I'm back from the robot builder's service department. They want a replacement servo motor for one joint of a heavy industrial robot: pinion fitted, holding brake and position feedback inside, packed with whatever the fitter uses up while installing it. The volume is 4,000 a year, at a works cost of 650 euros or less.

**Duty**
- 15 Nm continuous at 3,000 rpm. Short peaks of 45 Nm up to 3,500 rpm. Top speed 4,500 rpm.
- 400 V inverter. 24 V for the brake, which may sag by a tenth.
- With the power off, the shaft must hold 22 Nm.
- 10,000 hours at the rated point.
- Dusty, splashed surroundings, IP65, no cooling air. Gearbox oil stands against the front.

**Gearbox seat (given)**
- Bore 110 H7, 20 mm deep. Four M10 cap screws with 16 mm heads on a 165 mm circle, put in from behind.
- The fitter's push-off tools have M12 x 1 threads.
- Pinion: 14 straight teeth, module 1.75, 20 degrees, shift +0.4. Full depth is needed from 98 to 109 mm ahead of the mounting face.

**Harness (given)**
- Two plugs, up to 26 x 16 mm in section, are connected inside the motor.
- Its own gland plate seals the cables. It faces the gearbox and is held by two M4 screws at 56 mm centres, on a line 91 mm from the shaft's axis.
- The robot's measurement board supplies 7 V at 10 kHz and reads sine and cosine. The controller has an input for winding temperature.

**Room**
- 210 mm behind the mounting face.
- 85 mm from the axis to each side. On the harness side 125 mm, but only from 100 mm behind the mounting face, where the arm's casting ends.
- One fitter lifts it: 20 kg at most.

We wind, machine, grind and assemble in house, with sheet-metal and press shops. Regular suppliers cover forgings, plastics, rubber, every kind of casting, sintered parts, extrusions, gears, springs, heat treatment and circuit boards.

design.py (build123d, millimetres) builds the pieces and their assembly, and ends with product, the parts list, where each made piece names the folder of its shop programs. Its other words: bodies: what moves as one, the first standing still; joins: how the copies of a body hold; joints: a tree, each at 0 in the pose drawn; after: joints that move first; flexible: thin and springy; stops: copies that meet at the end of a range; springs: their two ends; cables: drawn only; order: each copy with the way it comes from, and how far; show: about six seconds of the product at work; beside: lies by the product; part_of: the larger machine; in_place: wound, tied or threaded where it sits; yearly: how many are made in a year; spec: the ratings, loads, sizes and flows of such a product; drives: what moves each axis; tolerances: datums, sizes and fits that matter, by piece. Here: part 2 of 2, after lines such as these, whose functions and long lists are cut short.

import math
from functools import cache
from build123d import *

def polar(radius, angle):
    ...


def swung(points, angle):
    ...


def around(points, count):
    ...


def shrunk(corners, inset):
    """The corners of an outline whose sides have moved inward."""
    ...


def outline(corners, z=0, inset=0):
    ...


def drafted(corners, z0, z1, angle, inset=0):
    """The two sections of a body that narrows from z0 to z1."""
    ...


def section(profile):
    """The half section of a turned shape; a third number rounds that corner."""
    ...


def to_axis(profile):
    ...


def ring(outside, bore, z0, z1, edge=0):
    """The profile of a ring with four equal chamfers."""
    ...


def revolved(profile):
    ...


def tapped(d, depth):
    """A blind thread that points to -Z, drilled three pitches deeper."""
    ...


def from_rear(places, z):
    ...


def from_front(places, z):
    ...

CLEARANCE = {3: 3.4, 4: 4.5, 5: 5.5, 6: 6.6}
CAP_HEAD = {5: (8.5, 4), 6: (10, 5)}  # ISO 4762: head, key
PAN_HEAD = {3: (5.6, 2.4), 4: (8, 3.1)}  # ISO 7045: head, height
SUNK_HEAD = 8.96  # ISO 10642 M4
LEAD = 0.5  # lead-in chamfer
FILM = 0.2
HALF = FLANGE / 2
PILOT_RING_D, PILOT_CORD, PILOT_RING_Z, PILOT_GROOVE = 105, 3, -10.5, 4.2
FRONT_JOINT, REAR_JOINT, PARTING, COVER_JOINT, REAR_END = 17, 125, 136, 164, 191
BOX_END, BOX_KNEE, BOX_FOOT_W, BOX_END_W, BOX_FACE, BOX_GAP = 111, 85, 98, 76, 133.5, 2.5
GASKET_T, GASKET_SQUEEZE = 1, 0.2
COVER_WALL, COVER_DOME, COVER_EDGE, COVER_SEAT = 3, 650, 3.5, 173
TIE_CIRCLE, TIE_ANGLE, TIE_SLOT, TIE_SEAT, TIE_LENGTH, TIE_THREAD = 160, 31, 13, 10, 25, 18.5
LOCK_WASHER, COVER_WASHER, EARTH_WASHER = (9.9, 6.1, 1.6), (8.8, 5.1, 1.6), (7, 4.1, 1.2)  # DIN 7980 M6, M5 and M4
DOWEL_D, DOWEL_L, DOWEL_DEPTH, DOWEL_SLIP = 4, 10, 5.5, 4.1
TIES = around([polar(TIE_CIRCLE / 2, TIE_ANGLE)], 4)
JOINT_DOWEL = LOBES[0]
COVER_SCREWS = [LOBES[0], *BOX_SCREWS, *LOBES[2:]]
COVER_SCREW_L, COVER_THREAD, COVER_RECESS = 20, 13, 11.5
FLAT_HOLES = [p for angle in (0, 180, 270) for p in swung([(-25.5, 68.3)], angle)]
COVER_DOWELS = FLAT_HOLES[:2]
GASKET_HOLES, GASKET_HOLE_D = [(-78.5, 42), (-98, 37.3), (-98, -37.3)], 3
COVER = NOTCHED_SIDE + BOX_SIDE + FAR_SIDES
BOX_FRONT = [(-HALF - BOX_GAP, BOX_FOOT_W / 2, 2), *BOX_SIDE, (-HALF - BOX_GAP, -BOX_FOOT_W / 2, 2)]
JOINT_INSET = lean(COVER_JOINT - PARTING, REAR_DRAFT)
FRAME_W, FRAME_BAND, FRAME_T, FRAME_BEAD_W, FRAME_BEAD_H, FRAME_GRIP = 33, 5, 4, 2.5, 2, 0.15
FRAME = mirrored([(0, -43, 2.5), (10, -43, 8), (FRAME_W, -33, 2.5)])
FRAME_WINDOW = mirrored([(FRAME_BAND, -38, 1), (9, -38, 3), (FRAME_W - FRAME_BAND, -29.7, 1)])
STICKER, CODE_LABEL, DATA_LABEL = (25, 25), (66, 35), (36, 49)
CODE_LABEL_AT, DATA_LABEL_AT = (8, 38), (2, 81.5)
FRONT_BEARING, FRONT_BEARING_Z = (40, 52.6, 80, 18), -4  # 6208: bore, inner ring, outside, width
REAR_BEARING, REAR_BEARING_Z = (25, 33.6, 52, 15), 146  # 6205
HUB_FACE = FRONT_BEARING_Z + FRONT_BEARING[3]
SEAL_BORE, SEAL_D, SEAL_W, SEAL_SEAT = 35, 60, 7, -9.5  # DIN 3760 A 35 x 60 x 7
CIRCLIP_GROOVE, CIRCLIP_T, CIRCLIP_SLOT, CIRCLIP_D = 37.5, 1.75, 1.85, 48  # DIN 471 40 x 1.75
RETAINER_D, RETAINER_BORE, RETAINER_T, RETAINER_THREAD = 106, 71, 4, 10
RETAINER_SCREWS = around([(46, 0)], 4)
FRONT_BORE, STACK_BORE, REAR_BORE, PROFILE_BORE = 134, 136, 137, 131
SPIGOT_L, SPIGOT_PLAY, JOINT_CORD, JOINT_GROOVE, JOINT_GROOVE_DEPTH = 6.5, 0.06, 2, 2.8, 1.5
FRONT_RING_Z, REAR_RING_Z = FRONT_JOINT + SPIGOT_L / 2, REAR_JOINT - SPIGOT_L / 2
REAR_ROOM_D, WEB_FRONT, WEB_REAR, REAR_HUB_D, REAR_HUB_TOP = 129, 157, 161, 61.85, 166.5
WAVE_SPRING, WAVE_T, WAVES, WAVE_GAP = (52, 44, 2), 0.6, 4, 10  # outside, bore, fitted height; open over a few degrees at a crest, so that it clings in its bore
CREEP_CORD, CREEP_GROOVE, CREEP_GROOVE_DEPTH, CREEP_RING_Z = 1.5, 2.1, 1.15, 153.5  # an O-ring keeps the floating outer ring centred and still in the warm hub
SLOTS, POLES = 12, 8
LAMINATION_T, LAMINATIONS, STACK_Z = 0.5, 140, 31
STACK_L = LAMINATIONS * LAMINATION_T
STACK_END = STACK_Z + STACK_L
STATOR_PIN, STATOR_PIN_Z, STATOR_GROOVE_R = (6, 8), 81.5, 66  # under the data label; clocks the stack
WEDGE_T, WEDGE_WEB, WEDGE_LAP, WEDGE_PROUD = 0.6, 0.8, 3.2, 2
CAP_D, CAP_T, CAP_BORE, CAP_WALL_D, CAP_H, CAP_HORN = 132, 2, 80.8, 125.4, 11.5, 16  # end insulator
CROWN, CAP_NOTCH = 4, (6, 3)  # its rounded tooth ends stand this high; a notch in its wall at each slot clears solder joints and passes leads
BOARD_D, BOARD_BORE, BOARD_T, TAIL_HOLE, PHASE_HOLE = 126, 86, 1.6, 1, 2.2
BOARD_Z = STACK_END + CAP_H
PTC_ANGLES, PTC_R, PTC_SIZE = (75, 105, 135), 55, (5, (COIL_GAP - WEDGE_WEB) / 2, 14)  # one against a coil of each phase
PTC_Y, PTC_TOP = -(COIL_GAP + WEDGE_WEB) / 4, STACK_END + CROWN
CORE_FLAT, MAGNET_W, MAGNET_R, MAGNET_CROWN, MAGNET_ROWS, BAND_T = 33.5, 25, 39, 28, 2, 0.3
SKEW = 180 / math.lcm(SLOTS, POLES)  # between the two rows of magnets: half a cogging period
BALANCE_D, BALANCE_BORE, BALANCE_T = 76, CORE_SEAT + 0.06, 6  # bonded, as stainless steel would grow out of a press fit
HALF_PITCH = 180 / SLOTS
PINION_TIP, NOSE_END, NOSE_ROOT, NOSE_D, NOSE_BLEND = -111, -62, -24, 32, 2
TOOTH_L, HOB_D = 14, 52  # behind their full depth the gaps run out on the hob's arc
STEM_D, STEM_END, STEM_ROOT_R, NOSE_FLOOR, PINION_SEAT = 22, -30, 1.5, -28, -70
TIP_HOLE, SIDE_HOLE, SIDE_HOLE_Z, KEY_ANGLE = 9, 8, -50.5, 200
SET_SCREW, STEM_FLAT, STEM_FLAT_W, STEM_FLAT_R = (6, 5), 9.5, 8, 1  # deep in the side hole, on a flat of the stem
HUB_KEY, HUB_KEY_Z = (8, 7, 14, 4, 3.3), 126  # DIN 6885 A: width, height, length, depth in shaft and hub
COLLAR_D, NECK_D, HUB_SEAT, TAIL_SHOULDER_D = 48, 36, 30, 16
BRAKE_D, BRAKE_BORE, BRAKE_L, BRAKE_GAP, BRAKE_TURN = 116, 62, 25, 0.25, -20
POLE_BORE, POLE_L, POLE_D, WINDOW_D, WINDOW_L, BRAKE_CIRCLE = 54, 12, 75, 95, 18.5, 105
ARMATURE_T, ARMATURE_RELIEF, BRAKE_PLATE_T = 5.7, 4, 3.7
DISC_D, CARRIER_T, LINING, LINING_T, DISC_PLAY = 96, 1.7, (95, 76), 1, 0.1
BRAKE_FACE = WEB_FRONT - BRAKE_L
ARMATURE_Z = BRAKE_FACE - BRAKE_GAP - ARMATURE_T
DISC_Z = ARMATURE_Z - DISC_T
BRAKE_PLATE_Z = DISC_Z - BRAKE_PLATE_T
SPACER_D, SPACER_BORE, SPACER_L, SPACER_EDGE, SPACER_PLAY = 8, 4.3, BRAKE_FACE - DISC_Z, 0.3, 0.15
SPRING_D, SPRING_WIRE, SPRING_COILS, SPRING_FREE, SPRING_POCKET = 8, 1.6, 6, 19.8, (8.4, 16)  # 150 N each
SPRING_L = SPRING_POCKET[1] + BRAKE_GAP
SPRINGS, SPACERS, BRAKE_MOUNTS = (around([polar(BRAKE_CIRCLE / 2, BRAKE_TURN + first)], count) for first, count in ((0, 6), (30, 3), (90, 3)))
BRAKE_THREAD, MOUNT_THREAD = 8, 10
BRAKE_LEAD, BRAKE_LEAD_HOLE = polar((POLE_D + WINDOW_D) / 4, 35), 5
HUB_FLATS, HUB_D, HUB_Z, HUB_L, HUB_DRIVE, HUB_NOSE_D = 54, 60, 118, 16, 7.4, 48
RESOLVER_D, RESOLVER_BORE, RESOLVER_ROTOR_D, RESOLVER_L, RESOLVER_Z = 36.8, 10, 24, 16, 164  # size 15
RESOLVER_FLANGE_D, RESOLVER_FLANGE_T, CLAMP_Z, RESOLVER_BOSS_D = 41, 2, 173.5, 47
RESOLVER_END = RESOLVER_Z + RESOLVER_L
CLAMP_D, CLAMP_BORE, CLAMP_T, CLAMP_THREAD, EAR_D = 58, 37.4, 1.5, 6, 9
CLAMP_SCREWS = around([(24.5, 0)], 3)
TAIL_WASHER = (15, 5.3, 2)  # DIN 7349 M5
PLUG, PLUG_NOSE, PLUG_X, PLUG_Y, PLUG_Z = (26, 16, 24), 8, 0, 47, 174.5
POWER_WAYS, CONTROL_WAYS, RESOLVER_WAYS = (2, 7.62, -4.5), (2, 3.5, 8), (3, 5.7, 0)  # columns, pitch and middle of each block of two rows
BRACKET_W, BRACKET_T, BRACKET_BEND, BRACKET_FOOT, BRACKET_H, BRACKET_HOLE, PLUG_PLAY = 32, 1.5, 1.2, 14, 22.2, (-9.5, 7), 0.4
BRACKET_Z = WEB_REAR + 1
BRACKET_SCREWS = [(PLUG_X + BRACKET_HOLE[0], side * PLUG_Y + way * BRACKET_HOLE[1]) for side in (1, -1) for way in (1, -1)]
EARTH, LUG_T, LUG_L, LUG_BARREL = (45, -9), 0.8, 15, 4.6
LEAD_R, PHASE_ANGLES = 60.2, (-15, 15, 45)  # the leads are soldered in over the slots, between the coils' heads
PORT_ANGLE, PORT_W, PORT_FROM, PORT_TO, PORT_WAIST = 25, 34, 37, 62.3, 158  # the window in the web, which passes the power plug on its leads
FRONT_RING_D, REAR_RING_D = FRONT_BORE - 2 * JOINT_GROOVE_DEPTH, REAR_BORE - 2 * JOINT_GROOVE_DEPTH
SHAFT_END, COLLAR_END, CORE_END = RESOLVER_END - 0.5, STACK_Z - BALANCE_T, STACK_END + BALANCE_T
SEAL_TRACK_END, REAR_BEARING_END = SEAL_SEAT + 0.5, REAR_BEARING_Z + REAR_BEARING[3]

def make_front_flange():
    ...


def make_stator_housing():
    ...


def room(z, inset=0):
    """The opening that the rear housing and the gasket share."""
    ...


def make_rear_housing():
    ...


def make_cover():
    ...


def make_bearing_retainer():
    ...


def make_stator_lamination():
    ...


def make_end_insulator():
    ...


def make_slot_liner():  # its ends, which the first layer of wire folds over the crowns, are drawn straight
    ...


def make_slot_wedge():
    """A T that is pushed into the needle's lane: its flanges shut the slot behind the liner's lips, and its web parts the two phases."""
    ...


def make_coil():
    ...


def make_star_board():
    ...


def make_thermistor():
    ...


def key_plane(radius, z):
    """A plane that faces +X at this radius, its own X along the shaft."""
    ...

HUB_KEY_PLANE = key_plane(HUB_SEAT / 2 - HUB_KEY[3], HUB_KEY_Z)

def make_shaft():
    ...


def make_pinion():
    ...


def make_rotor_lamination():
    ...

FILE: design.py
def make_magnet():
    with BuildPart() as part:
        with BuildSketch():
            with Locations((MAGNET_R - MAGNET_CROWN, 0)):
                Circle(MAGNET_CROWN)
            with Locations((CORE_FLAT, 0)):
                Rectangle(MAGNET_W, MAGNET_W, align=(Align.MIN, Align.CENTER), mode=Mode.INTERSECT)
        extrude(amount=STACK_L / MAGNET_ROWS)
    return part.part


def make_magnet_band():
    """Wound tight over one row: it lies on the crowns and spans the gaps."""
    apex = MAGNET_R - MAGNET_CROWN + MAGNET_CROWN / math.cos(math.pi / POLES)
    inside = around([(apex, 0, MAGNET_CROWN)], POLES)
    with BuildPart() as part:
        extrude(outline(inside, 0, -BAND_T), STACK_L / MAGNET_ROWS)
        extrude(outline(inside), STACK_L / MAGNET_ROWS, mode=Mode.SUBTRACT)
    return part.part


def make_balance_ring():
    return revolved(ring(BALANCE_D, BALANCE_BORE, 0, BALANCE_T, LEAD))


def make_key(width, height, length, *depths):
    with BuildPart() as part:
        with BuildSketch():
            SlotOverall(length, width)
        extrude(amount=height)
    return part.part


# ---------------------------------------------------------------- brake

BODY_BORE = [(BRAKE_BORE + 2 * LEAD, BRAKE_L), (BRAKE_BORE, BRAKE_L - LEAD), (BRAKE_BORE, POLE_L), (POLE_BORE, POLE_L), (POLE_BORE, LEAD), (POLE_BORE + 2 * LEAD, 0)]


def make_brake_body():
    with BuildPart() as part:
        revolve(section(ring(BRAKE_D, BRAKE_BORE, 0, BRAKE_L, LEAD)[1:5] + BODY_BORE), Axis.Z)
        revolve(section(ring(WINDOW_D, POLE_D, 0, WINDOW_L)), Axis.Z, mode=Mode.SUBTRACT)
        with Locations(SPRINGS):
            Hole(SPRING_POCKET[0] / 2, SPRING_POCKET[1])
        with Locations(BRAKE_LEAD):
            Hole(BRAKE_LEAD_HOLE / 2)
        with Locations(from_front(SPACERS, 0)):
            add(tapped(4, BRAKE_THREAD), mode=Mode.SUBTRACT)
        with Locations(from_rear(BRAKE_MOUNTS, BRAKE_L)):
            add(tapped(5, MOUNT_THREAD), mode=Mode.SUBTRACT)
    return part.part


def make_brake_coil():
    return revolved(ring(WINDOW_D - 0.2, POLE_D + 0.2, 0.5, WINDOW_L))


def make_brake_armature():
    with BuildPart() as part:
        revolve(section(ring(BRAKE_D, POLE_BORE, 0, ARMATURE_T)), Axis.Z)
        chamfer(part.faces().sort_by(Axis.Z)[0].inner_wires().edges(), ARMATURE_RELIEF)  # clears the hub
        with Locations(SPACERS):
            Hole((SPACER_D + SPACER_PLAY) / 2)
    return part.part


def make_brake_plate():
    with BuildPart() as part:
        revolve(section(ring(BRAKE_D, BRAKE_BORE, 0, BRAKE_PLATE_T)), Axis.Z)
        with Locations(from_front(SPACERS, 0)):
            CounterSinkHole(CLEARANCE[4] / 2, SUNK_HEAD / 2, counter_sink_angle=90)
    return part.part


def hexagon(flats, radius):
    return around([(flats / math.sqrt(3), 0, radius)], 6)


def make_friction_disc():  # the steel carrier of the two linings
    with BuildPart() as part:
        with BuildSketch():
            Circle(DISC_D / 2)
            add(outline(hexagon(HUB_FLATS + DISC_PLAY, 0)), mode=Mode.SUBTRACT)
        extrude(amount=CARRIER_T)
    return part.part


def make_brake_lining():
    return revolved(ring(*LINING, 0, LINING_T))


BRAKE_HUB = [(HUB_FLATS - 1, 0), (HUB_D, 2), (HUB_D, HUB_DRIVE), (HUB_NOSE_D, HUB_DRIVE + (HUB_D - HUB_NOSE_D) / 2), (HUB_NOSE_D, HUB_L - LEAD), (HUB_NOSE_D - 2 * LEAD, HUB_L)]  # its cone leads the disc on


def make_brake_hub():
    with BuildPart() as part:
        extrude(outline(hexagon(HUB_FLATS, 0)), HUB_L)
        revolve(section(BRAKE_HUB + ring(HUB_D, HUB_SEAT, 0, HUB_L, LEAD)[5:] + [(HUB_SEAT + 2 * LEAD, 0)]), Axis.Z, mode=Mode.INTERSECT)
        Box(HUB_SEAT / 2 + HUB_KEY[4], HUB_KEY[0], HUB_L, align=(Align.MIN, Align.CENTER, Align.MIN), mode=Mode.SUBTRACT)
    return part.part


def make_brake_spacer():
    return revolved([(SPACER_BORE, 0), (SPACER_D, 0), *ring(SPACER_D, SPACER_BORE, 0, SPACER_L, SPACER_EDGE)[3:7]])


def make_brake_spring():
    return revolved(ring(SPRING_D, SPRING_D - 2 * SPRING_WIRE, 0, SPRING_L))


# ---------------------------------------------------------------- resolver and plugs

def make_resolver_stator():
    flange = CLAMP_Z - RESOLVER_Z
    with BuildPart() as part:
        revolve(section(ring(RESOLVER_D, RESOLVER_ROTOR_D + 0.6, 0, RESOLVER_L, 0.3)), Axis.Z)
        revolve(section(ring(RESOLVER_FLANGE_D, RESOLVER_D - 1, flange - RESOLVER_FLANGE_T, flange)), Axis.Z)
    return part.part


def make_resolver_rotor():
    return revolved(ring(RESOLVER_ROTOR_D, RESOLVER_BORE, 0, RESOLVER_L, LEAD))


def make_resolver_clamp():
    with BuildPart() as part:
        revolve(section(ring(CLAMP_D, CLAMP_BORE, 0, CLAMP_T)), Axis.Z)
        with Locations(CLAMP_SCREWS):
            Hole(CLEARANCE[3] / 2)
    return part.part


def make_plug_bracket():
    side = [(-BRACKET_FOOT, 0, 0), (BRACKET_T, 0, BRACKET_BEND + BRACKET_T), (BRACKET_T, BRACKET_H, 0), (0, BRACKET_H, 0), (0, BRACKET_T, BRACKET_BEND), (-BRACKET_FOOT, BRACKET_T, 0)]
    with BuildPart() as part:
        with BuildSketch(Plane.XZ):
            add(outline(side))
        extrude(amount=BRACKET_W / 2, both=True)
        fillet(part.edges().filter_by(Axis.Z).group_by(Axis.X)[0] + part.edges().filter_by(Axis.X).group_by(Axis.Z)[-1], 2)
        with Locations([(BRACKET_HOLE[0], way * BRACKET_HOLE[1]) for way in (1, -1)]):
            Hole(CLEARANCE[3] / 2)
        with BuildSketch(Plane.YZ):
            with Locations((0, PLUG_Z - BRACKET_Z)):
                RectangleRounded(PLUG[0] + PLUG_PLAY, PLUG[1] + PLUG_PLAY, 0.5)
        extrude(amount=BRACKET_T, mode=Mode.SUBTRACT)
    return part.part


def make_plug(*blocks):
    """A keyed panel plug that snaps into its bracket nose first, with a latch on each side; it mates toward -X."""
    width, height, length = PLUG
    with BuildPart() as part:
        with BuildSketch(Plane.YZ.offset(-PLUG_NOSE)):
            RectangleRounded(width, height, 0.6)
        extrude(amount=length)
        with Locations((BRACKET_T, 0)):
            Box(1.5, width + 4, height - 4, align=(Align.MIN, Align.CENTER, Align.CENTER))
        with BuildSketch(Plane.XY.offset(-3)):
            Polygon((-0.05, width / 2 - 0.5), (-0.05, width / 2 + 0.7), (-5, width / 2), (-5, width / 2 - 0.5), align=None)
            mirror(about=Plane.XZ)
        extrude(amount=6)
        with BuildSketch(Plane.YZ.offset(BRACKET_T)):
            with GridLocations(width - 2, 0, 2, 1):
                Rectangle(2, 7.5)
            with GridLocations(width - 1, 0, 2, 1):
                Rectangle(1, 6, mode=Mode.SUBTRACT)
        extrude(amount=0.5 - PLUG_NOSE - BRACKET_T, mode=Mode.SUBTRACT)
        for columns, pitch, middle in blocks:
            with BuildSketch(Plane.YZ.offset(-PLUG_NOSE)) as ways:
                with Locations((middle, 0)):
                    with GridLocations(pitch, pitch, columns, 2):
                        Rectangle(0.7 * pitch, 0.7 * pitch)
                chamfer(ways.vertices().group_by(Axis.Y)[0], 0.2 * pitch)
            extrude(amount=12, mode=Mode.SUBTRACT)
    return part.part


def make_earth_lug():  # DIN 46234 ring terminal for M4
    with BuildPart() as part:
        with BuildSketch():
            Circle(4)
            Rectangle(LUG_BARREL - 1, LUG_L, align=(Align.CENTER, Align.MIN))
            Circle(2.15, mode=Mode.SUBTRACT)
        extrude(amount=LUG_T)
        with Locations((0, LUG_L - 3.5, LUG_BARREL / 2 + 0.2)):
            Cylinder(LUG_BARREL / 2, 7, rotation=(90, 0, 0))
    return part.part


# ---------------------------------------------------------------- gasket, frame seal and films

def make_cover_gasket():
    with BuildPart() as part:
        with BuildSketch():
            add(outline(COVER, 0, JOINT_INSET))
            add(room(0), mode=Mode.SUBTRACT)
            for places, d in ((COVER_SCREWS, CLEARANCE[5]), (FLAT_HOLES, CLEARANCE[4]), (GASKET_HOLES, GASKET_HOLE_D)):
                with Locations(places):
                    Circle(d / 2, mode=Mode.SUBTRACT)
        extrude(amount=GASKET_T)
    return part.part


def make_frame_seal():
    with BuildPart() as part:
        loft(drafted(FRAME, 0, FRAME_T, 2), ruled=True)
        fillet(part.faces().sort_by(Axis.Z)[-1].edges(), 1)
        loft(drafted(FRAME_WINDOW, FRAME_T, FRAME_T + FRAME_BEAD_H, 3, -FRAME_BEAD_W), ruled=True)
        loft([outline(FRAME_WINDOW), outline(FRAME_WINDOW, FRAME_T + FRAME_BEAD_H, -0.3)], ruled=True, mode=Mode.SUBTRACT)
    return part.part


BLANKING_FILM = shrunk(BOX_FRONT, 0.8)


def make_blanking_film():
    with BuildPart() as part:
        extrude(outline(BLANKING_FILM), FILM)
    return part.part


def label(size):
    return [(x * size[0] / 2, y * size[1] / 2, 1.5) for x, y in ((1, 1), (-1, 1), (-1, -1), (1, -1))]


def film(size):
    with BuildPart() as part:
        extrude(outline(label(size)), FILM)
    return part.part


def make_code_label():
    return film(CODE_LABEL)


def make_data_label():
    return film(DATA_LABEL)


def make_warning_sticker():
    return film(STICKER)


# ---------------------------------------------------------------- standard parts

def shank(d, length):
    tip = 0.12 * d
    return [(d - 2 * tip, -length), (d, tip - length)]


def hex_socket(key, top, depth):
    with BuildPart() as part:
        extrude(outline(hexagon(key, 0), top - depth), depth)
    return part.part


def make_cap_screw(d, length):
    head, key = CAP_HEAD[d]
    with BuildPart() as part:
        revolve(section(to_axis([*shank(d, length), (d, 0), (head, 0), (head, 0.9 * d), (0.9 * head, d)])), Axis.Z)
        add(hex_socket(key, d, 0.55 * d), mode=Mode.SUBTRACT)
    return part.part


def make_sunk_screw(length):
    with BuildPart() as part:
        revolve(section(to_axis([*shank(4, length), (4, 2 - SUNK_HEAD / 2), (SUNK_HEAD, 0)])), Axis.Z)
        add(hex_socket(2.5, 0, 1.8), mode=Mode.SUBTRACT)
    return part.part


def make_set_screw(d, length):
    with BuildPart() as part:
        revolve(section(to_axis([(0.8 * d, -length), (d, 0.1 * d - length), (d, 0)])), Axis.Z)
        add(hex_socket(d / 2, 0, 2), mode=Mode.SUBTRACT)
    return part.part


def make_pan_screw(d, length):
    head, height = PAN_HEAD[d]
    with BuildPart() as part:
        revolve(section(to_axis([*shank(d, length), (d, 0), (head, 0), (head, height, height / 2)])), Axis.Z)
        with Locations((0, 0, height)):
            for angle in (0, 90):
                Box(d, 0.2 * d, height, rotation=(0, 0, angle), mode=Mode.SUBTRACT)
    return part.part


def make_washer(outside, bore, thickness):
    return revolved(ring(outside, bore, 0, thickness))


def make_dowel(d, length):  # m6
    return revolved(to_axis([(d - 0.8, 0), (d + 0.01, 0.4), (d + 0.01, length - 0.4), (d - 0.8, length)]))


def make_wave_spring():
    """Its crests are drawn into the two faces that they press."""
    outside, bore, height = WAVE_SPRING
    swing = (height - WAVE_T) / 2 + 0.15
    rims = [Edge.make_spline([(*polar(d / 2, a), (height - WAVE_T) / 2 + swing * math.cos(math.radians(WAVES * a))) for a in range(WAVE_GAP // 2, 360, 5)]) for d in (bore, outside)]
    with BuildPart() as part:
        extrude(Face.make_surface_from_curves(*rims), WAVE_T, dir=(0, 0, 1))
    return part.part


def ball_track(bore, outside):
    """The radius on which a bearing's balls run, and a ball's radius."""
    return (bore + outside) / 4, 0.15 * (outside - bore)


def make_inner_ring(bore, rim, outside, width):
    track, ball = ball_track(bore, outside)
    with BuildPart() as part:
        revolve(section(ring(rim, bore, 0, width, 0.6)), Axis.Z)
        with Locations((0, 0, width / 2)):
            Torus(track, ball + 0.03, mode=Mode.SUBTRACT)
    return part.part


def make_outer_ring(bore, rim, outside, width):
    """With its two shields, and its balls and cage as one ring"""
    track, ball = ball_track(bore, outside)
    land = 4 * track - rim
    with BuildPart() as part:
        revolve(section(ring(outside, land, 0, width, 0.6)), Axis.Z)
        for z in (0.7, width - 1.7):
            revolve(section(ring(land + 1, rim + 0.6, z, z + 1)), Axis.Z)
        with Locations((0, 0, width / 2)):
            Torus(track, ball)
    return part.part


def make_o_ring(bore, cord):
    with BuildPart() as part:
        Torus((bore + cord) / 2, cord / 2)
    return part.part


def make_lip_seal():
    """Its open side and spring face the gearbox's oil."""
    return revolved([(SEAL_D + 0.25, 0), (SEAL_D + 0.25, SEAL_W - 0.6), (SEAL_D - 1.2, SEAL_W), (SEAL_BORE + 2, SEAL_W), (SEAL_BORE + 2, 4.5), (SEAL_BORE - 0.3, 2), (SEAL_BORE + 2, 0.8),
                     (SEAL_BORE + 7, 0.8, 0.8), (SEAL_BORE + 7, SEAL_W - 2, 1), (SEAL_D - 4, SEAL_W - 2, 1), (SEAL_D - 4, 0)])


def make_circlip():
    with BuildPart() as part:
        with BuildSketch():
            with Locations((-0.8, 0)):
                Circle(CIRCLIP_D / 2 - 1.6)
            with GridLocations(0, 7, 1, 2):
                with Locations((CIRCLIP_GROOVE / 2 + 2.8, 0)):
                    Circle(3)
                    Circle(1.25, mode=Mode.SUBTRACT)
            Circle(CIRCLIP_GROOVE / 2, mode=Mode.SUBTRACT)
            Rectangle(CIRCLIP_D, 2, align=(Align.MIN, Align.CENTER), mode=Mode.SUBTRACT)
        extrude(amount=CIRCLIP_T)
    return part.part


# ---------------------------------------------------------------- the kit as it lies

MOTOR = Location(Plane((0, 0, HALF), x_dir=(0, 1, 0), z_dir=(1, 0, 0)))


def at(z=0, place=(0, 0), turn=0):
    return MOTOR * Pos(*place, z) * Rot(0, 0, turn)


def facing_front(z, place=(0, 0)):
    return at(z, place) * Rot(180, 0, 0)


def on_top(across, z):
    return MOTOR * Pos(across, HALF, z) * Rot(-90, 0, 0)


if __name__ == "__main__":
    stator_lamination, rotor_lamination, magnet = make_stator_lamination(), make_rotor_lamination(), make_magnet()
    insulator, liner, coil, balance_ring = make_end_insulator(), make_slot_liner(), make_coil(), make_balance_ring()
    spacer, spring, bracket, gasket, dowel = make_brake_spacer(), make_brake_spring(), make_plug_bracket(), make_cover_gasket(), make_dowel(DOWEL_D, DOWEL_L)
    tie_screw, lock_washer, cover_screw, short_screw = make_cap_screw(6, TIE_LENGTH), make_washer(*LOCK_WASHER), make_cap_screw(5, COVER_SCREW_L), make_cap_screw(5, 12)
    retainer_screw, brake_screw, small_screw = make_sunk_screw(12), make_sunk_screw(20), make_pan_screw(3, 6)
    cover_washer, wedge, thermistor, band, lining = make_washer(*COVER_WASHER), make_slot_wedge(), make_thermistor(), make_magnet_band(), make_brake_lining()
    layers = [STACK_Z + k * LAMINATION_T for k in range(LAMINATIONS)]
    teeth = [360 * k / SLOTS for k in range(SLOTS)]
    rows = [(STACK_Z, KEY_ANGLE + SKEW / 2), (STACK_Z + STACK_L / MAGNET_ROWS, KEY_ANGLE - SKEW / 2)]
    poles = [(z, first + 360 * k / POLES) for z, first in rows for k in range(POLES)]
    assembly = Compound(children=[
        at() * make_stator_housing(),  # Stator housing-1
        at() * make_front_flange(),  # Front flange-1
        at() * make_rear_housing(),  # Rear housing-1
        at() * make_cover(),  # Cover-1
        at(COVER_JOINT) * gasket,  # Cover gasket-1
        *[facing_front(TIE_SEAT, p) * lock_washer for p in TIES],  # Lock washer
        *[at(PARTING, p) * lock_washer for p in TIES],  # Lock washer
        *[facing_front(TIE_SEAT - LOCK_WASHER[2], p) * tie_screw for p in TIES],  # Tie screw
        *[at(PARTING + LOCK_WASHER[2], p) * tie_screw for p in TIES],  # Tie screw
        *[at(COVER_SEAT, p) * cover_washer for p in COVER_SCREWS],  # Cover washer
        *[at(COVER_SEAT + COVER_WASHER[2], p) * cover_screw for p in COVER_SCREWS],  # Cover screw
        facing_front(FRONT_JOINT + DOWEL_DEPTH, JOINT_DOWEL) * dowel,  # Dowel-1
        at(REAR_JOINT - DOWEL_DEPTH, JOINT_DOWEL) * dowel,  # Dowel-2
        *[at(COVER_JOINT - DOWEL_DEPTH, p) * dowel for p in COVER_DOWELS],  # Dowel
        at(PILOT_RING_Z) * make_o_ring(PILOT_RING_D, PILOT_CORD),  # Pilot O-ring-1
        at(FRONT_RING_Z) * make_o_ring(FRONT_RING_D, JOINT_CORD),  # Front O-ring-1
        at(REAR_RING_Z) * make_o_ring(REAR_RING_D, JOINT_CORD),  # Rear O-ring-1
        at(CREEP_RING_Z) * make_o_ring(REAR_BEARING[2] - 0.5, CREEP_CORD),  # Bearing O-ring-1
        at(SEAL_SEAT - SEAL_W) * make_lip_seal(),  # Lip seal-1
        at(FRONT_BEARING_Z) * make_outer_ring(*FRONT_BEARING),  # Front bearing outer ring-1
        at(FRONT_BEARING_Z) * make_inner_ring(*FRONT_BEARING),  # Front bearing inner ring-1
        at(REAR_BEARING_Z) * make_outer_ring(*REAR_BEARING),  # Rear bearing outer ring-1
        at(REAR_BEARING_Z) * make_inner_ring(*REAR_BEARING),  # Rear bearing inner ring-1
        at(HUB_FACE) * make_bearing_retainer(),  # Bearing retainer-1
        *[at(HUB_FACE + RETAINER_T, p) * retainer_screw for p in RETAINER_SCREWS],  # Retainer screw
        at(REAR_BEARING_END) * make_wave_spring(),  # Wave spring-1
        *[at(z) * stator_lamination for z in layers],  # Stator lamination
        on_top(0, STATOR_PIN_Z) * Pos(0, 0, STATOR_GROOVE_R + 0.1 - HALF) * make_dowel(*STATOR_PIN),  # Stator pin-1
        facing_front(STACK_Z) * insulator,  # End insulator-1
        at(STACK_END) * insulator,  # End insulator-2
        *[at(STACK_Z - CROWN, turn=a + HALF_PITCH) * liner for a in teeth],  # Slot liner
        *[at(STACK_Z - CROWN - WEDGE_PROUD, turn=a + HALF_PITCH) * wedge for a in teeth],  # Slot wedge
        *[at(STACK_Z + STACK_L / 2, turn=a) * coil for a in teeth],  # Coil
        *[at(PTC_TOP, turn=a) * Pos(PTC_R, PTC_Y) * thermistor for a in PTC_ANGLES],  # Thermistor
        at(BOARD_Z) * make_star_board(),  # Star board-1
        at(turn=KEY_ANGLE) * make_shaft(),  # Shaft-1
        at(turn=KEY_ANGLE) * make_pinion(),  # Pinion-1
        at(turn=KEY_ANGLE) * Location(key_plane(STEM_FLAT + SET_SCREW[1], SIDE_HOLE_Z)) * make_set_screw(*SET_SCREW),  # Set screw-1
        facing_front(PINION_SEAT) * make_cap_screw(5, 50),  # Pinion screw-1
        at(FRONT_BEARING_Z - CIRCLIP_T) * make_circlip(),  # Circlip-1
        *[at(z) * balance_ring for z in (COLLAR_END, STACK_END)],  # Balance ring
        *[at(z, turn=KEY_ANGLE) * rotor_lamination for z in layers[:LAMINATIONS // 2]],  # Rotor lamination
        *[at(z + LAMINATION_T, turn=KEY_ANGLE) * Rot(180, 0, 0) * rotor_lamination for z in layers[LAMINATIONS // 2:]],  # Rotor lamination
        *[at(z, turn=a) * magnet for z, a in poles],  # Magnet
        *[at(z, turn=a) * band for z, a in rows],  # Magnet band
        at(turn=KEY_ANGLE) * Location(HUB_KEY_PLANE) * make_key(*HUB_KEY),  # Hub key-1
        at(HUB_Z, turn=KEY_ANGLE) * make_brake_hub(),  # Brake hub-1
        at(DISC_Z + LINING_T, turn=KEY_ANGLE) * make_friction_disc(),  # Friction disc-1
        *[at(z) * lining for z in (DISC_Z, ARMATURE_Z - LINING_T)],  # Brake lining
        at(BRAKE_FACE) * make_brake_body(),  # Brake body-1
        at(BRAKE_FACE) * make_brake_coil(),  # Brake coil-1
        at(ARMATURE_Z) * make_brake_armature(),  # Brake armature-1
        at(BRAKE_PLATE_Z) * make_brake_plate(),  # Brake plate-1
        *[facing_front(BRAKE_FACE, p) * spacer for p in SPACERS],  # Brake spacer
        *[at(BRAKE_FACE - BRAKE_GAP, p) * spring for p in SPRINGS],  # Brake spring
        *[facing_front(BRAKE_PLATE_Z, p) * brake_screw for p in SPACERS],  # Brake screw
        *[at(WEB_REAR, p) * short_screw for p in BRAKE_MOUNTS],  # Brake mounting screw
        at(RESOLVER_Z) * make_resolver_stator(),  # Resolver stator-1
        at(RESOLVER_Z) * make_resolver_rotor(),  # Resolver rotor-1
        at(RESOLVER_END) * make_washer(*TAIL_WASHER),  # Resolver washer-1
        at(RESOLVER_END + TAIL_WASHER[2]) * short_screw,  # Resolver screw-1
        at(CLAMP_Z) * make_resolver_clamp(),  # Resolver clamp-1
        *[at(CLAMP_Z + CLAMP_T, p) * small_screw for p in CLAMP_SCREWS],  # Clamp screw
        *[at(BRACKET_Z, (PLUG_X, side * PLUG_Y)) * bracket for side in (1, -1)],  # Plug bracket
        *[at(BRACKET_Z + BRACKET_T, p) * small_screw for p in BRACKET_SCREWS],  # Bracket screw
        at(PLUG_Z, (PLUG_X, PLUG_Y)) * make_plug(POWER_WAYS, CONTROL_WAYS),  # Power plug-1
        at(PLUG_Z, (PLUG_X, -PLUG_Y)) * make_plug(RESOLVER_WAYS),  # Signal plug-1
        at(COVER_JOINT, EARTH) * make_earth_lug(),  # Earth lug-1
        at(COVER_JOINT + LUG_T, EARTH) * make_washer(*EARTH_WASHER),  # Earth washer-1
        at(COVER_JOINT + LUG_T + EARTH_WASHER[2], EARTH) * make_pan_screw(4, 8),  # Earth screw-1
        at(BOX_FACE - FILM) * make_blanking_film(),  # Blanking film-1
        on_top(*CODE_LABEL_AT) * make_code_label(),  # Code label-1
        on_top(*DATA_LABEL_AT) * make_data_label(),  # Data label-1
        Pos(-138, -85, GASKET_T) * Rot(0, 0, -2) * Rot(0, 180, 0) * gasket,  # Cover gasket-2
        Pos(68, -145, 0) * Rot(0, 0, 94) * make_frame_seal(),  # Frame seal-1
        Pos(-7, -129, 0) * Rot(0, 0, 3) * make_warning_sticker(),  # Warning sticker-1
    ])

# ---------------------------------------------------------------- product

def copies(name, last, first=1):
    return [f"{name}-{k}" for k in range(first, last + 1)]


def made(name, material, finish, **words):
    return {name: {"folder": name.lower().replace(" ", "_"), "material": material, "finish": finish, **words}}


def world(x, y, z):
    return [z, x, HALF + y]


def lead(d, finish, *points):
    """A lead through points (x, y, z, heading) of the motor's own frame."""
    return {"d": d, "finish": finish, "through": [["frame", world(x, y, z), [way[2], way[0], way[1]]] for x, y, z, way in points]}


FRONT, BACK = [-1, 0, 0], [1, 0, 0]


def put(what, side, travel):
    return {"put": [what] if isinstance(what, str) else what, "from": side, "travel": travel}


PAINT = "#d9dbd4 paint"
AXIAL, OUTWARD, INWARD, ACROSS = (0, 0, 1), (1, 0, 0), (-1, 0, 0), (0, 1, 0)
PLUG_BACK = PLUG_X - PLUG_NOSE + PLUG[2]
PTC_BEND = 2.6


def into_plug(block, column, row, side=1):
    """The last point of a lead, which enters one way of a plug from behind."""
    columns, pitch, middle = block
    return PLUG_BACK, side * PLUG_Y + middle + (column - (columns - 1) / 2) * pitch, PLUG_Z + (row - 0.5) * pitch, INWARD


def turned(angle, *points):
    """Points and their headings, turned about the shaft."""
    return [(*swung([(x, y)], angle)[0], z, swung([way], angle)[0]) for x, y, z, way in points]


def backward(points):
    return [(x, y, z, tuple(-v for v in way)) for x, y, z, way in reversed(points)]


def from_sensor(angle, upper, way):
    """One of a thermistor's two leads: along the slot's lane, through the notch in the insulator's wall, and round a bend into this way."""
    r, z, wall = PTC_R + (-1.5 if upper else 1.5), BOARD_Z - (0.9 if upper else 2.1), CAP_WALL_D / 2 - 0.4
    return turned(angle, (r, PTC_Y, PTC_TOP, AXIAL), (r + 4, PTC_Y, z, OUTWARD), (wall, PTC_Y, z, OUTWARD), (wall + PTC_BEND, PTC_Y + PTC_BEND * way[1], z + PTC_BEND * way[2], way))


def past_brake(start, end, radius, z):
    """An S in the ring gap between brake and wall, which ends in the web's window."""
    rise, sweep = PORT_WAIST - z, math.radians(end - start) * radius * math.pi / 2
    return [point for k in range(7) for c, s in [polar(1, 30 * k)] for point in turned(start + (end - start) * (1 - c) / 2, (radius, 0, z + rise * k / 6, (0, sweep * s, rise)))]


KEY_SIDE = [0, *polar(1, KEY_ANGLE)]
STATOR_STACK, ROTOR_STACK = copies("Stator lamination", LAMINATIONS), copies("Rotor lamination", LAMINATIONS)
COILS, LINERS, MAGNETS = copies("Coil", SLOTS), copies("Slot liner", SLOTS), copies("Magnet", POLES * MAGNET_ROWS)
WEDGES, THERMISTORS, ROW = copies("Slot wedge", SLOTS), copies("Thermistor", len(PTC_ANGLES)), LAMINATIONS // MAGNET_ROWS
BANDS, LININGS = copies("Magnet band", MAGNET_ROWS), copies("Brake lining", 2)
LOCKED = [(["Pinion screw-1", "Set screw-1", "Resolver screw-1"], "Shaft-1"), (copies("Retainer screw", 4), "Front flange-1"), (copies("Brake screw", 3) + copies("Brake mounting screw", 3), "Brake body-1"),
          (copies("Clamp screw", 3) + copies("Bracket screw", 4), "Rear housing-1")]

product = {
    "name": "Robot joint servo motor with pinion",
    "yearly": 4000,
    "part_of": "industrial robot",
    "pieces": {
        **made("Stator housing", "aluminium 6061-T6", PAINT),
        **made("Front flange", "aluminium A356", PAINT, inside="aluminium"),
        **made("Rear housing", "aluminium A356", PAINT),
        **made("Cover", "aluminium A356", PAINT),
        **made("Cover gasket", "cork", "#b07436 cork"),
        **made("Frame seal", "rubber NBR", "black rubber"),
        **made("Blanking film", "PET", "#d9dbd4 plastic"),
        **made("Code label", "PET", "white plastic"),
        **made("Data label", "PET", "white plastic"),
        **made("Warning sticker", "PET", "#e8d81e plastic"),
        **made("Bearing retainer", "mild steel S235", "zinc steel"),
        **made("Stator lamination", "electrical steel M400-50A", "steel"),
        **made("Rotor lamination", "electrical steel M400-50A", "steel"),
        **made("End insulator", "PPS-GF40", "black plastic"),
        **made("Slot liner", "card", "white plastic", flexible=True),
        **made("Slot wedge", "PPS-GF40", "#b8975a plastic"),
        **made("Star board", "FR4", "green plastic"),
        **made("Shaft", "alloy steel 42CrMo4", "steel"),
        **made("Pinion", "case-hardening steel 16MnCr5", "steel"),
        **made("Balance ring", "stainless steel 303", "stainless steel"),
        **made("Brake hub", "steel C45", "steel"),
        **made("Friction disc", "steel C45", "steel"),
        **made("Brake body", "mild steel S235", "zinc steel"),
        **made("Brake armature", "mild steel S235", "steel"),
        **made("Brake plate", "mild steel S235", "steel"),
        **made("Brake spacer", "free-cutting steel 11SMnPb30", "steel"),
        **made("Brake spring", "spring steel", "steel"),
        **made("Resolver clamp", "galvanised steel DX51D", "zinc steel"),
        **made("Plug bracket", "galvanised steel DX51D", "zinc steel"),
        "Coil": {"bought": "enamelled copper wire 0.71 mm class H, tooth coil of 124 turns, 1.08 ohm", "material": "copper", "finish": "copper", "grams": 88},
        "Brake coil": {"bought": "enamelled copper wire 0.475 mm class H, potted brake coil of 620 turns, 24 V 36 W", "material": "copper", "finish": "copper", "grams": 275},
        "Brake lining": {"bought": "resin-bonded brake lining ring 95 x 76 x 1, ground to 0.01, friction 0.35 to 0.45", "material": "friction lining", "finish": "#4a3a2a plastic", "grams": 5},
        "Magnet": {"bought": "NdFeB N42UH 180 C loaf magnet 25 x 5.5 x 35, crown R28, nickel plated", "material": "NdFeB", "finish": "nickel", "grams": 30},
        "Magnet band": {"bought": "glass fibre banding tape 0.3 mm with epoxy", "material": "glass fibre", "finish": "#cfc68a plastic", "grams": 5},
        "Thermistor": {"bought": "PTC thermistor 150 C, slot sensor of a triple set DIN 44082", "finish": "blue plastic", "grams": 0.2},
        "Resolver stator": {"bought": "brushless resolver size 15, 7 V 10 kHz", "material": "steel", "finish": "steel", "grams": 52},
        "Resolver rotor": {"bought": "brushless resolver size 15, 7 V 10 kHz", "material": "steel", "finish": "steel", "grams": 36},
        "Power plug": {"bought": "hybrid panel plug, keyed, 150 C: 4 power ways at 7.62 mm pitch, 630 V 57 A, and 4 control ways 5 A", "material": "PBT-GF30 V0", "finish": "#e8dfc0 plastic", "grams": 20},
        "Signal plug": {"bought": "panel plug 6-way, keyed, 5.7 mm pitch, gold contacts", "material": "PBT-GF30 V0", "finish": "black plastic", "grams": 12},
        "Earth lug": {"bought": "ring terminal DIN 46234 4-2.5", "material": "copper", "finish": "tin", "grams": 1},
        "Front bearing outer ring": {"bought": "ball bearing 6208-2Z C3 40 x 80 x 18, polyurea grease 150 C", "material": "bearing steel 100Cr6", "finish": "steel", "grams": 260},
        "Front bearing inner ring": {"bought": "ball bearing 6208-2Z C3 40 x 80 x 18, polyurea grease 150 C", "material": "bearing steel 100Cr6", "finish": "steel", "grams": 110},
        "Rear bearing outer ring": {"bought": "ball bearing 6205-2Z C3 25 x 52 x 15, polyurea grease 150 C", "material": "bearing steel 100Cr6", "finish": "steel", "grams": 90},
        "Rear bearing inner ring": {"bought": "ball bearing 6205-2Z C3 25 x 52 x 15, polyurea grease 150 C", "material": "bearing steel 100Cr6", "finish": "steel", "grams": 38},
        "Wave spring": {"bought": "gap-type wave spring for a 52 bore, 52 x 44 x 0.6, 4 waves, 3.5 free and 2 fitted, 190 N", "material": "spring steel", "finish": "blackened steel", "grams": 3, "flexible": True},
        "Circlip": {"bought": "circlip DIN 471 40 x 1.75", "material": "spring steel", "finish": "blackened steel", "grams": 6, "flexible": True},
        "Lip seal": {"bought": "radial shaft seal DIN 3760 A 35 x 60 x 7 FKM", "material": "rubber FKM", "finish": "#6b4034 rubber", "grams": 22},
        "Pilot O-ring": {"bought": "ORING 105x3", "material": "rubber FKM", "finish": "black rubber"},
        "Front O-ring": {"bought": "ORING 131x2", "material": "rubber FKM", "finish": "black rubber"},
        "Rear O-ring": {"bought": "ORING 134x2", "material": "rubber FKM", "finish": "black rubber"},
        "Bearing O-ring": {"bought": "ORING 51.5x1.5", "material": "rubber FKM", "finish": "black rubber"},
        "Hub key": {"bought": "parallel key DIN 6885 A 8 x 7 x 14", "material": "steel C45", "finish": "steel"},
        "Dowel": {"bought": "ISO2338 4x10"},
        "Lock washer": {"bought": "spring lock washer DIN 7980 M6, captive on its screw", "material": "spring steel", "finish": "blackened steel"},
        "Cover washer": {"bought": "spring lock washer DIN 7980 M5, captive on its screw", "material": "spring steel", "finish": PAINT},  # bites through the paint, and earths the cover
        "Earth washer": {"bought": "spring lock washer DIN 7980 M4, captive on its screw", "material": "spring steel", "finish": "zinc steel"},
        "Stator pin": {"bought": "ISO2338 6x8"},
        "Resolver washer": {"bought": "heavy washer DIN 7349 M5, captive on its screw", "material": "steel", "finish": "zinc steel"},
        "Tie screw": {"bought": "ISO4762 M6x25", "finish": PAINT},
        "Cover screw": {"bought": "ISO4762 M5x20", "finish": PAINT},
        "Pinion screw": {"bought": "ISO4762 M5x50"},
        "Set screw": {"bought": "ISO4026 M6x5", "finish": "blackened steel"},
        "Resolver screw": {"bought": "ISO4762 M5x12"},
        "Brake mounting screw": {"bought": "ISO4762 M5x12"},
        "Retainer screw": {"bought": "ISO10642 M4x12"},
        "Brake screw": {"bought": "ISO10642 M4x20"},
        "Clamp screw": {"bought": "ISO7045 M3x6"},
        "Bracket screw": {"bought": "ISO7045 M3x6"},
        "Earth screw": {"bought": "ISO7045 M4x8"},
    },
    "bodies": {
        "frame": ["Stator housing-1"],
        # The friction disc also floats along its hub, within the brake's gap
        "rotor": ["Shaft-1", "Pinion-1", "Set screw-1", "Pinion screw-1", "Circlip-1", "Front bearing inner ring-1", "Rear bearing inner ring-1", *copies("Balance ring", 2), *ROTOR_STACK, *MAGNETS,
                  *BANDS, "Hub key-1", "Brake hub-1", "Friction disc-1", *LININGS, "Resolver rotor-1", "Resolver washer-1", "Resolver screw-1"],
        "armature": ["Brake armature-1"],
    },
    "joins": [
        *[[a, b, "glue"] for stack in (STATOR_STACK, ROTOR_STACK) for a, b in zip(stack, stack[1:])],  # bonding varnish
        *[[lamination, "Stator housing-1", "press"] for lamination in STATOR_STACK],  # the heated housing is shrunk on
        ["Stator pin-1", "Stator housing-1", "press"],  # sealed with retaining compound
        *[[copy, "Shaft-1", "glue"] for copy in ROTOR_STACK + copies("Balance ring", 2)],
        ["End insulator-1", STATOR_STACK[0], "glue"], ["End insulator-2", STATOR_STACK[-1], "glue"],  # impregnating resin, as on liners, wedges and coils
        *[[liner, coil, "glue"] for liner, coil in zip(LINERS, COILS)],
        *[[wedge, liner, "glue"] for wedge, liner in zip(WEDGES, LINERS)],
        *[[coil, insulator, "glue"] for coil in COILS for insulator in copies("End insulator", 2)],
        *[[coil, "Star board-1", "solder"] for coil in COILS],
        *[[thermistor, COILS[angle * SLOTS // 360], "glue"] for thermistor, angle in zip(THERMISTORS, PTC_ANGLES)], ["Star board-1", "End insulator-2", "glue"],
        *[[magnet, ROTOR_STACK[k // POLES * ROW + layer], "glue"] for k, magnet in enumerate(MAGNETS) for layer in (0, ROW // 2, ROW - 1)],  # bonded to every lamination under it
        *[[BANDS[k // POLES], magnet, "glue"] for k, magnet in enumerate(MAGNETS)],
        *[[lining, "Friction disc-1", "glue"] for lining in LININGS],
        *[[hub, "Shaft-1", "press"] for hub in ("Brake hub-1", "Pinion-1", "Front bearing inner ring-1", "Rear bearing inner ring-1")],
        ["Lip seal-1", "Front flange-1", "press"], ["Front bearing outer ring-1", "Front flange-1", "press"],
        ["Brake coil-1", "Brake body-1", "glue"],
        *[[screw, thread, "glue"] for screws, thread in LOCKED for screw in screws],  # thread-locking compound
        *[[f"Dowel-{k}", "Stator housing-1" if k < 3 else "Rear housing-1", "press"] for k in (1, 2, 3, 4)],
        ["Power plug-1", "Plug bracket-1", "snap"], ["Signal plug-1", "Plug bracket-2", "snap"],
        ["Blanking film-1", "Rear housing-1", "glue"], ["Code label-1", "Stator housing-1", "glue"], ["Data label-1", "Stator housing-1", "glue"],
    ],
    "joints": [
        {"name": "brake", "type": "slide", "on": "frame", "moves": "armature", "at": world(0, 0, ARMATURE_Z), "axis": BACK, "range": [0, BRAKE_GAP]},
        {"name": "shaft", "type": "hinge", "on": "frame", "moves": "rotor", "at": world(0, 0, 0), "axis": BACK, "after": {"brake": BRAKE_GAP}},
    ],
    "stops": [
        {"joint": "brake", "at": 0, "between": ["Brake armature-1", "Brake lining-2"]},
        {"joint": "brake", "at": BRAKE_GAP, "between": ["Brake armature-1", "Brake body-1"]},
    ],
    "springs": [{"copy": copy, "from": ["frame", world(*p, BRAKE_FACE + SPRING_POCKET[1])], "to": ["armature", world(*p, BRAKE_FACE - BRAKE_GAP)]} for copy, p in zip(copies("Brake spring", 6), SPRINGS)],
    # Motor: 124 turns a coil, four coils in parallel, 4 pole pairs, 0.146 Wb a phase with hot magnets: 15 N m at 12.5 A, and 370 V between lines at 4,500 rpm when cold.
    #   Copper fills 37% of a slot. Crowned magnets in two skewed rows leave 0.15 N m of cogging, peak to peak.
    #   The teeth saturate toward the peak: 45 N m takes 42 A, which 400 V drives up to 4,000 rpm; the magnets bear it at 150 C.
    # Brake: 6 x 150 N on two linings of mean radius 43 at a friction of 0.35 hold 27 N m. Spacers, armature, disc and linings are ground, and give a gap of 0.25.
    #   Hot and on 21.6 V the coil pulls 1,600 N across it, and still 960 N against 850 N when the linings have worn it to 0.45. The braked shaft rocks 0.6 degrees.
    "drives": [
        {"joint": "shaft", "by": ["Coil-1", "Magnet-1"], "rated": 15, "peak": 45, "speed": 27000, "brake": True},
    ],
    # Rails, all from the robot's cabinet through its harness, whose gland plate closes the box's mouth:
    #   U, V, W: inverter, fused in the cabinet, 400 V, 12.5 A rated and 42 A peak; power plug 1 to 3 (57 A), three 2.5 mm2 FEP leads, star board, four coils a phase.
    #   PE: power plug 4, a 2.5 mm2 lead, ring terminal on its own screw in the rear housing.
    #   Brake: the controller's brake output, 24 V 1.5 A; power plug 5 and 6, two 0.5 mm2 leads, brake coil.
    #   Thermistors: the controller's PTC input, 2.5 V; power plug 7 and 8, one sensor on each phase, in series.
    #   Resolver: the robot's measurement board, 7 V 10 kHz 50 mA; signal plug 1 to 6, three screened pairs (excitation, sine, cosine).
    # The emergency stop opens the cabinet's contactors: inverter and brake lose their supply, and the springs close the brake.
    "cables": [
        *[lead(3.2, f"{colour} plastic", *past_brake(start, end, LEAD_R, BOARD_Z + BOARD_T), into_plug(POWER_WAYS, column, row))
          for start, (end, column, row, colour) in zip(PHASE_ANGLES, ((14, 0, 1, "red"), (22, 1, 1, "white"), (30, 1, 0, "black")))],
        lead(3.2, "#7fae2e plastic", (EARTH[0], EARTH[1] + LUG_L, COVER_JOINT + LUG_BARREL / 2 + 0.2, ACROSS), into_plug(POWER_WAYS, 0, 0)),
        *[lead(1.5, f"{colour} plastic", (x, y, BRAKE_FACE + WINDOW_L, AXIAL), (x, y, PORT_WAIST, AXIAL), (x, y + 6, COVER_JOINT, ACROSS), (x - 3, PLUG_Y + 2 * column, COVER_JOINT + 3, (-1, 2, 1)),
               into_plug(CONTROL_WAYS, column, 0)) for column, colour in enumerate(("yellow", "blue")) for x, y in [(BRAKE_LEAD[0] + 1.6 * (column - 0.5), BRAKE_LEAD[1])]],
        *[lead(0.8, "blue plastic", *from_sensor(a, False, ACROSS), *backward(from_sensor(b, b != PTC_ANGLES[-1], (0, -1, 0)))) for a, b in zip(PTC_ANGLES, PTC_ANGLES[1:])],
        *[lead(0.8, "blue plastic", *from_sensor(angle, True, AXIAL), *past_brake(angle - 1, 35 + 2 * column, LEAD_R + 1.2, DISC_Z), into_plug(CONTROL_WAYS, column, 1))
          for column, angle in enumerate(PTC_ANGLES[::2])],
        lead(3.6, "grey plastic", (*polar(RESOLVER_D / 2, -30), RESOLVER_END - 2.2, (*polar(1, -30), 0)), (34, -31, RESOLVER_END - 2.5, (0, -1, 0)), into_plug(RESOLVER_WAYS, 1, 0.5, -1)),
    ],
    # A captive washer goes in with its screw, and is listed one step before it
    "order": [
        {"group": "stator", "steps": [
            {"put": STATOR_STACK[:1]}, *[put(lamination, BACK, 2) for lamination in STATOR_STACK[1:]],
            put(LINERS, BACK, 75), put("End insulator-1", FRONT, 7), put("End insulator-2", BACK, 7),
            {"put": COILS, "in_place": "wound"}, put(WEDGES, BACK, 90), put(THERMISTORS, BACK, 25), put("Star board-1", BACK, 8)]},
        *[{"group": f"pole pack {k + 1}", "steps": [  # two alike, of which the second is turned over
            {"put": [ROTOR_STACK[k * ROW]]}, *[put(lamination, BACK, 2) for lamination in ROTOR_STACK[k * ROW + 1:(k + 1) * ROW]],
            put(MAGNETS[k * POLES:(k + 1) * POLES], BACK, 37), {"put": [band], "in_place": "wound"}]} for k, band in enumerate(BANDS)],
        {"group": "shaft", "steps": [  # the bare shaft stands on its collar in a ring anvil, so no bearing takes the press's force
            {"put": ["Shaft-1"]}, put("Pinion-1", FRONT, 40), put("Pinion screw-1", FRONT, 100), put("Set screw-1", KEY_SIDE, 15)]},
        {"group": "rotor", "steps": [
            {"put": ["@shaft"]}, put("Balance ring-1", BACK, 160), put("@pole pack 1", BACK, 150), put("@pole pack 2", BACK, 115), put("Balance ring-2", BACK, 80),
            put("Hub key-1", KEY_SIDE, 20), put("Brake hub-1", BACK, 60), put(["Rear bearing inner ring-1", "Rear bearing outer ring-1"], BACK, 40)]},
        {"group": "front end", "steps": [
            {"put": ["Front flange-1"]}, put(["Front bearing inner ring-1", "Front bearing outer ring-1"], BACK, 30), put("Bearing retainer-1", BACK, 15),
            put(copies("Retainer screw", 4), BACK, 20), put("Front O-ring-1", BACK, 10)]},
        {"group": "disc", "steps": [{"put": ["Friction disc-1"]}, put(LININGS[0], FRONT, 5), put(LININGS[1], BACK, 5)]},
        {"group": "brake", "steps": [  # on a stepped mandrel, which centres the disc until the springs clamp it
            {"put": ["Brake body-1"]}, put("Brake coil-1", FRONT, 25), put(copies("Brake spring", 6), FRONT, 20), put(copies("Brake spacer", 3), FRONT, 10),
            put("Brake armature-1", FRONT, 15), put("@disc", FRONT, 10), put("Brake plate-1", FRONT, 10), put(copies("Brake screw", 3), FRONT, 25)]},
        {"group": "rear end", "steps": [
            {"put": ["Rear housing-1"]}, put(copies("Dowel", 4, 3), BACK, 20), put("Wave spring-1", FRONT, 50), put("Bearing O-ring-1", FRONT, 40), put("Rear O-ring-1", FRONT, 10)]},
        {"put": ["Stator housing-1"]}, put("Dowel-1", FRONT, 10), put("Dowel-2", BACK, 10),
        put("@stator", BACK, 115), put("Stator pin-1", [0, 0, 1], 15),
        put("@front end", FRONT, 15), put(copies("Lock washer", 4), FRONT, 30), put(copies("Tie screw", 4), FRONT, 55),
        put("@rotor", BACK, 230), put("Circlip-1", FRONT, 110), put("Lip seal-1", FRONT, 105),  # the seal goes over a sleeve that covers the pinion's teeth
        # The brake goes onto its hub in the open, and its gap is gauged there. The power plug, on all its leads, is passed through the web's window; the brake,
        # released by 24 V, then floats onto the rear housing's pilot.
        put("@brake", BACK, 70), put("@rear end", BACK, 70), put(copies("Lock washer", 8, 5), BACK, 45), put(copies("Tie screw", 8, 5), BACK, 70), put(copies("Brake mounting screw", 3), BACK, 30),
        put(["Resolver stator-1", "Resolver rotor-1"], BACK, 20), put("Resolver washer-1", BACK, 5), put("Resolver screw-1", BACK, 15),
        put("Resolver clamp-1", BACK, 15), put(copies("Clamp screw", 3), BACK, 20),
        put("Earth lug-1", BACK, 25), put("Earth washer-1", BACK, 25), put("Earth screw-1", BACK, 30), put(copies("Plug bracket", 2), BACK, 25), put(copies("Bracket screw", 4), BACK, 30),
        {"put": ["Power plug-1", "Signal plug-1"], "path": [[0, 11, 0], [25, 0, 0]]},
        put("Cover gasket-1", BACK, 25), put("Cover-1", BACK, 25), put(copies("Cover washer", 5), BACK, 25), put(copies("Cover screw", 5), BACK, 40),
        put("Blanking film-1", [0, -1, 0], 40), put(["Code label-1", "Data label-1"], [0, 0, 1], 10), put("Pilot O-ring-1", FRONT, 105),
        put(["Cover gasket-2", "Frame seal-1", "Warning sticker-1"], [0, -1, 0], 100),
    ],
    "tolerances": {"Stator housing": {"features": [{"at": [STACK_BORE / 2, 0, STACK_Z + STACK_L / 2], "size": "H6"}]}},
    "beside": ["Cover gasket-2", "Frame seal-1", "Warning sticker-1"],
    "show": [
        {"move": {"brake": BRAKE_GAP}, "seconds": 0.5},
        {"move": {"shaft": 1080}, "seconds": 3},
        {"move": {"shaft": 360}, "seconds": 2},
        {"move": {"brake": 0}, "seconds": 0.5},
    ],
    "spec": {"grams": 16500, "volts": 400, "watts": 4700, "mates": [["Front flange-1", "PCD 165"]],
             "loads": [{"joint": "shaft", "newton_metres": 45}, {"on": "Pinion-1", "newtons": 3900, "way": [0, 0, -1], "at": world(0, 0, PINION_TIP + TOOTH_L / 2)}]},
}
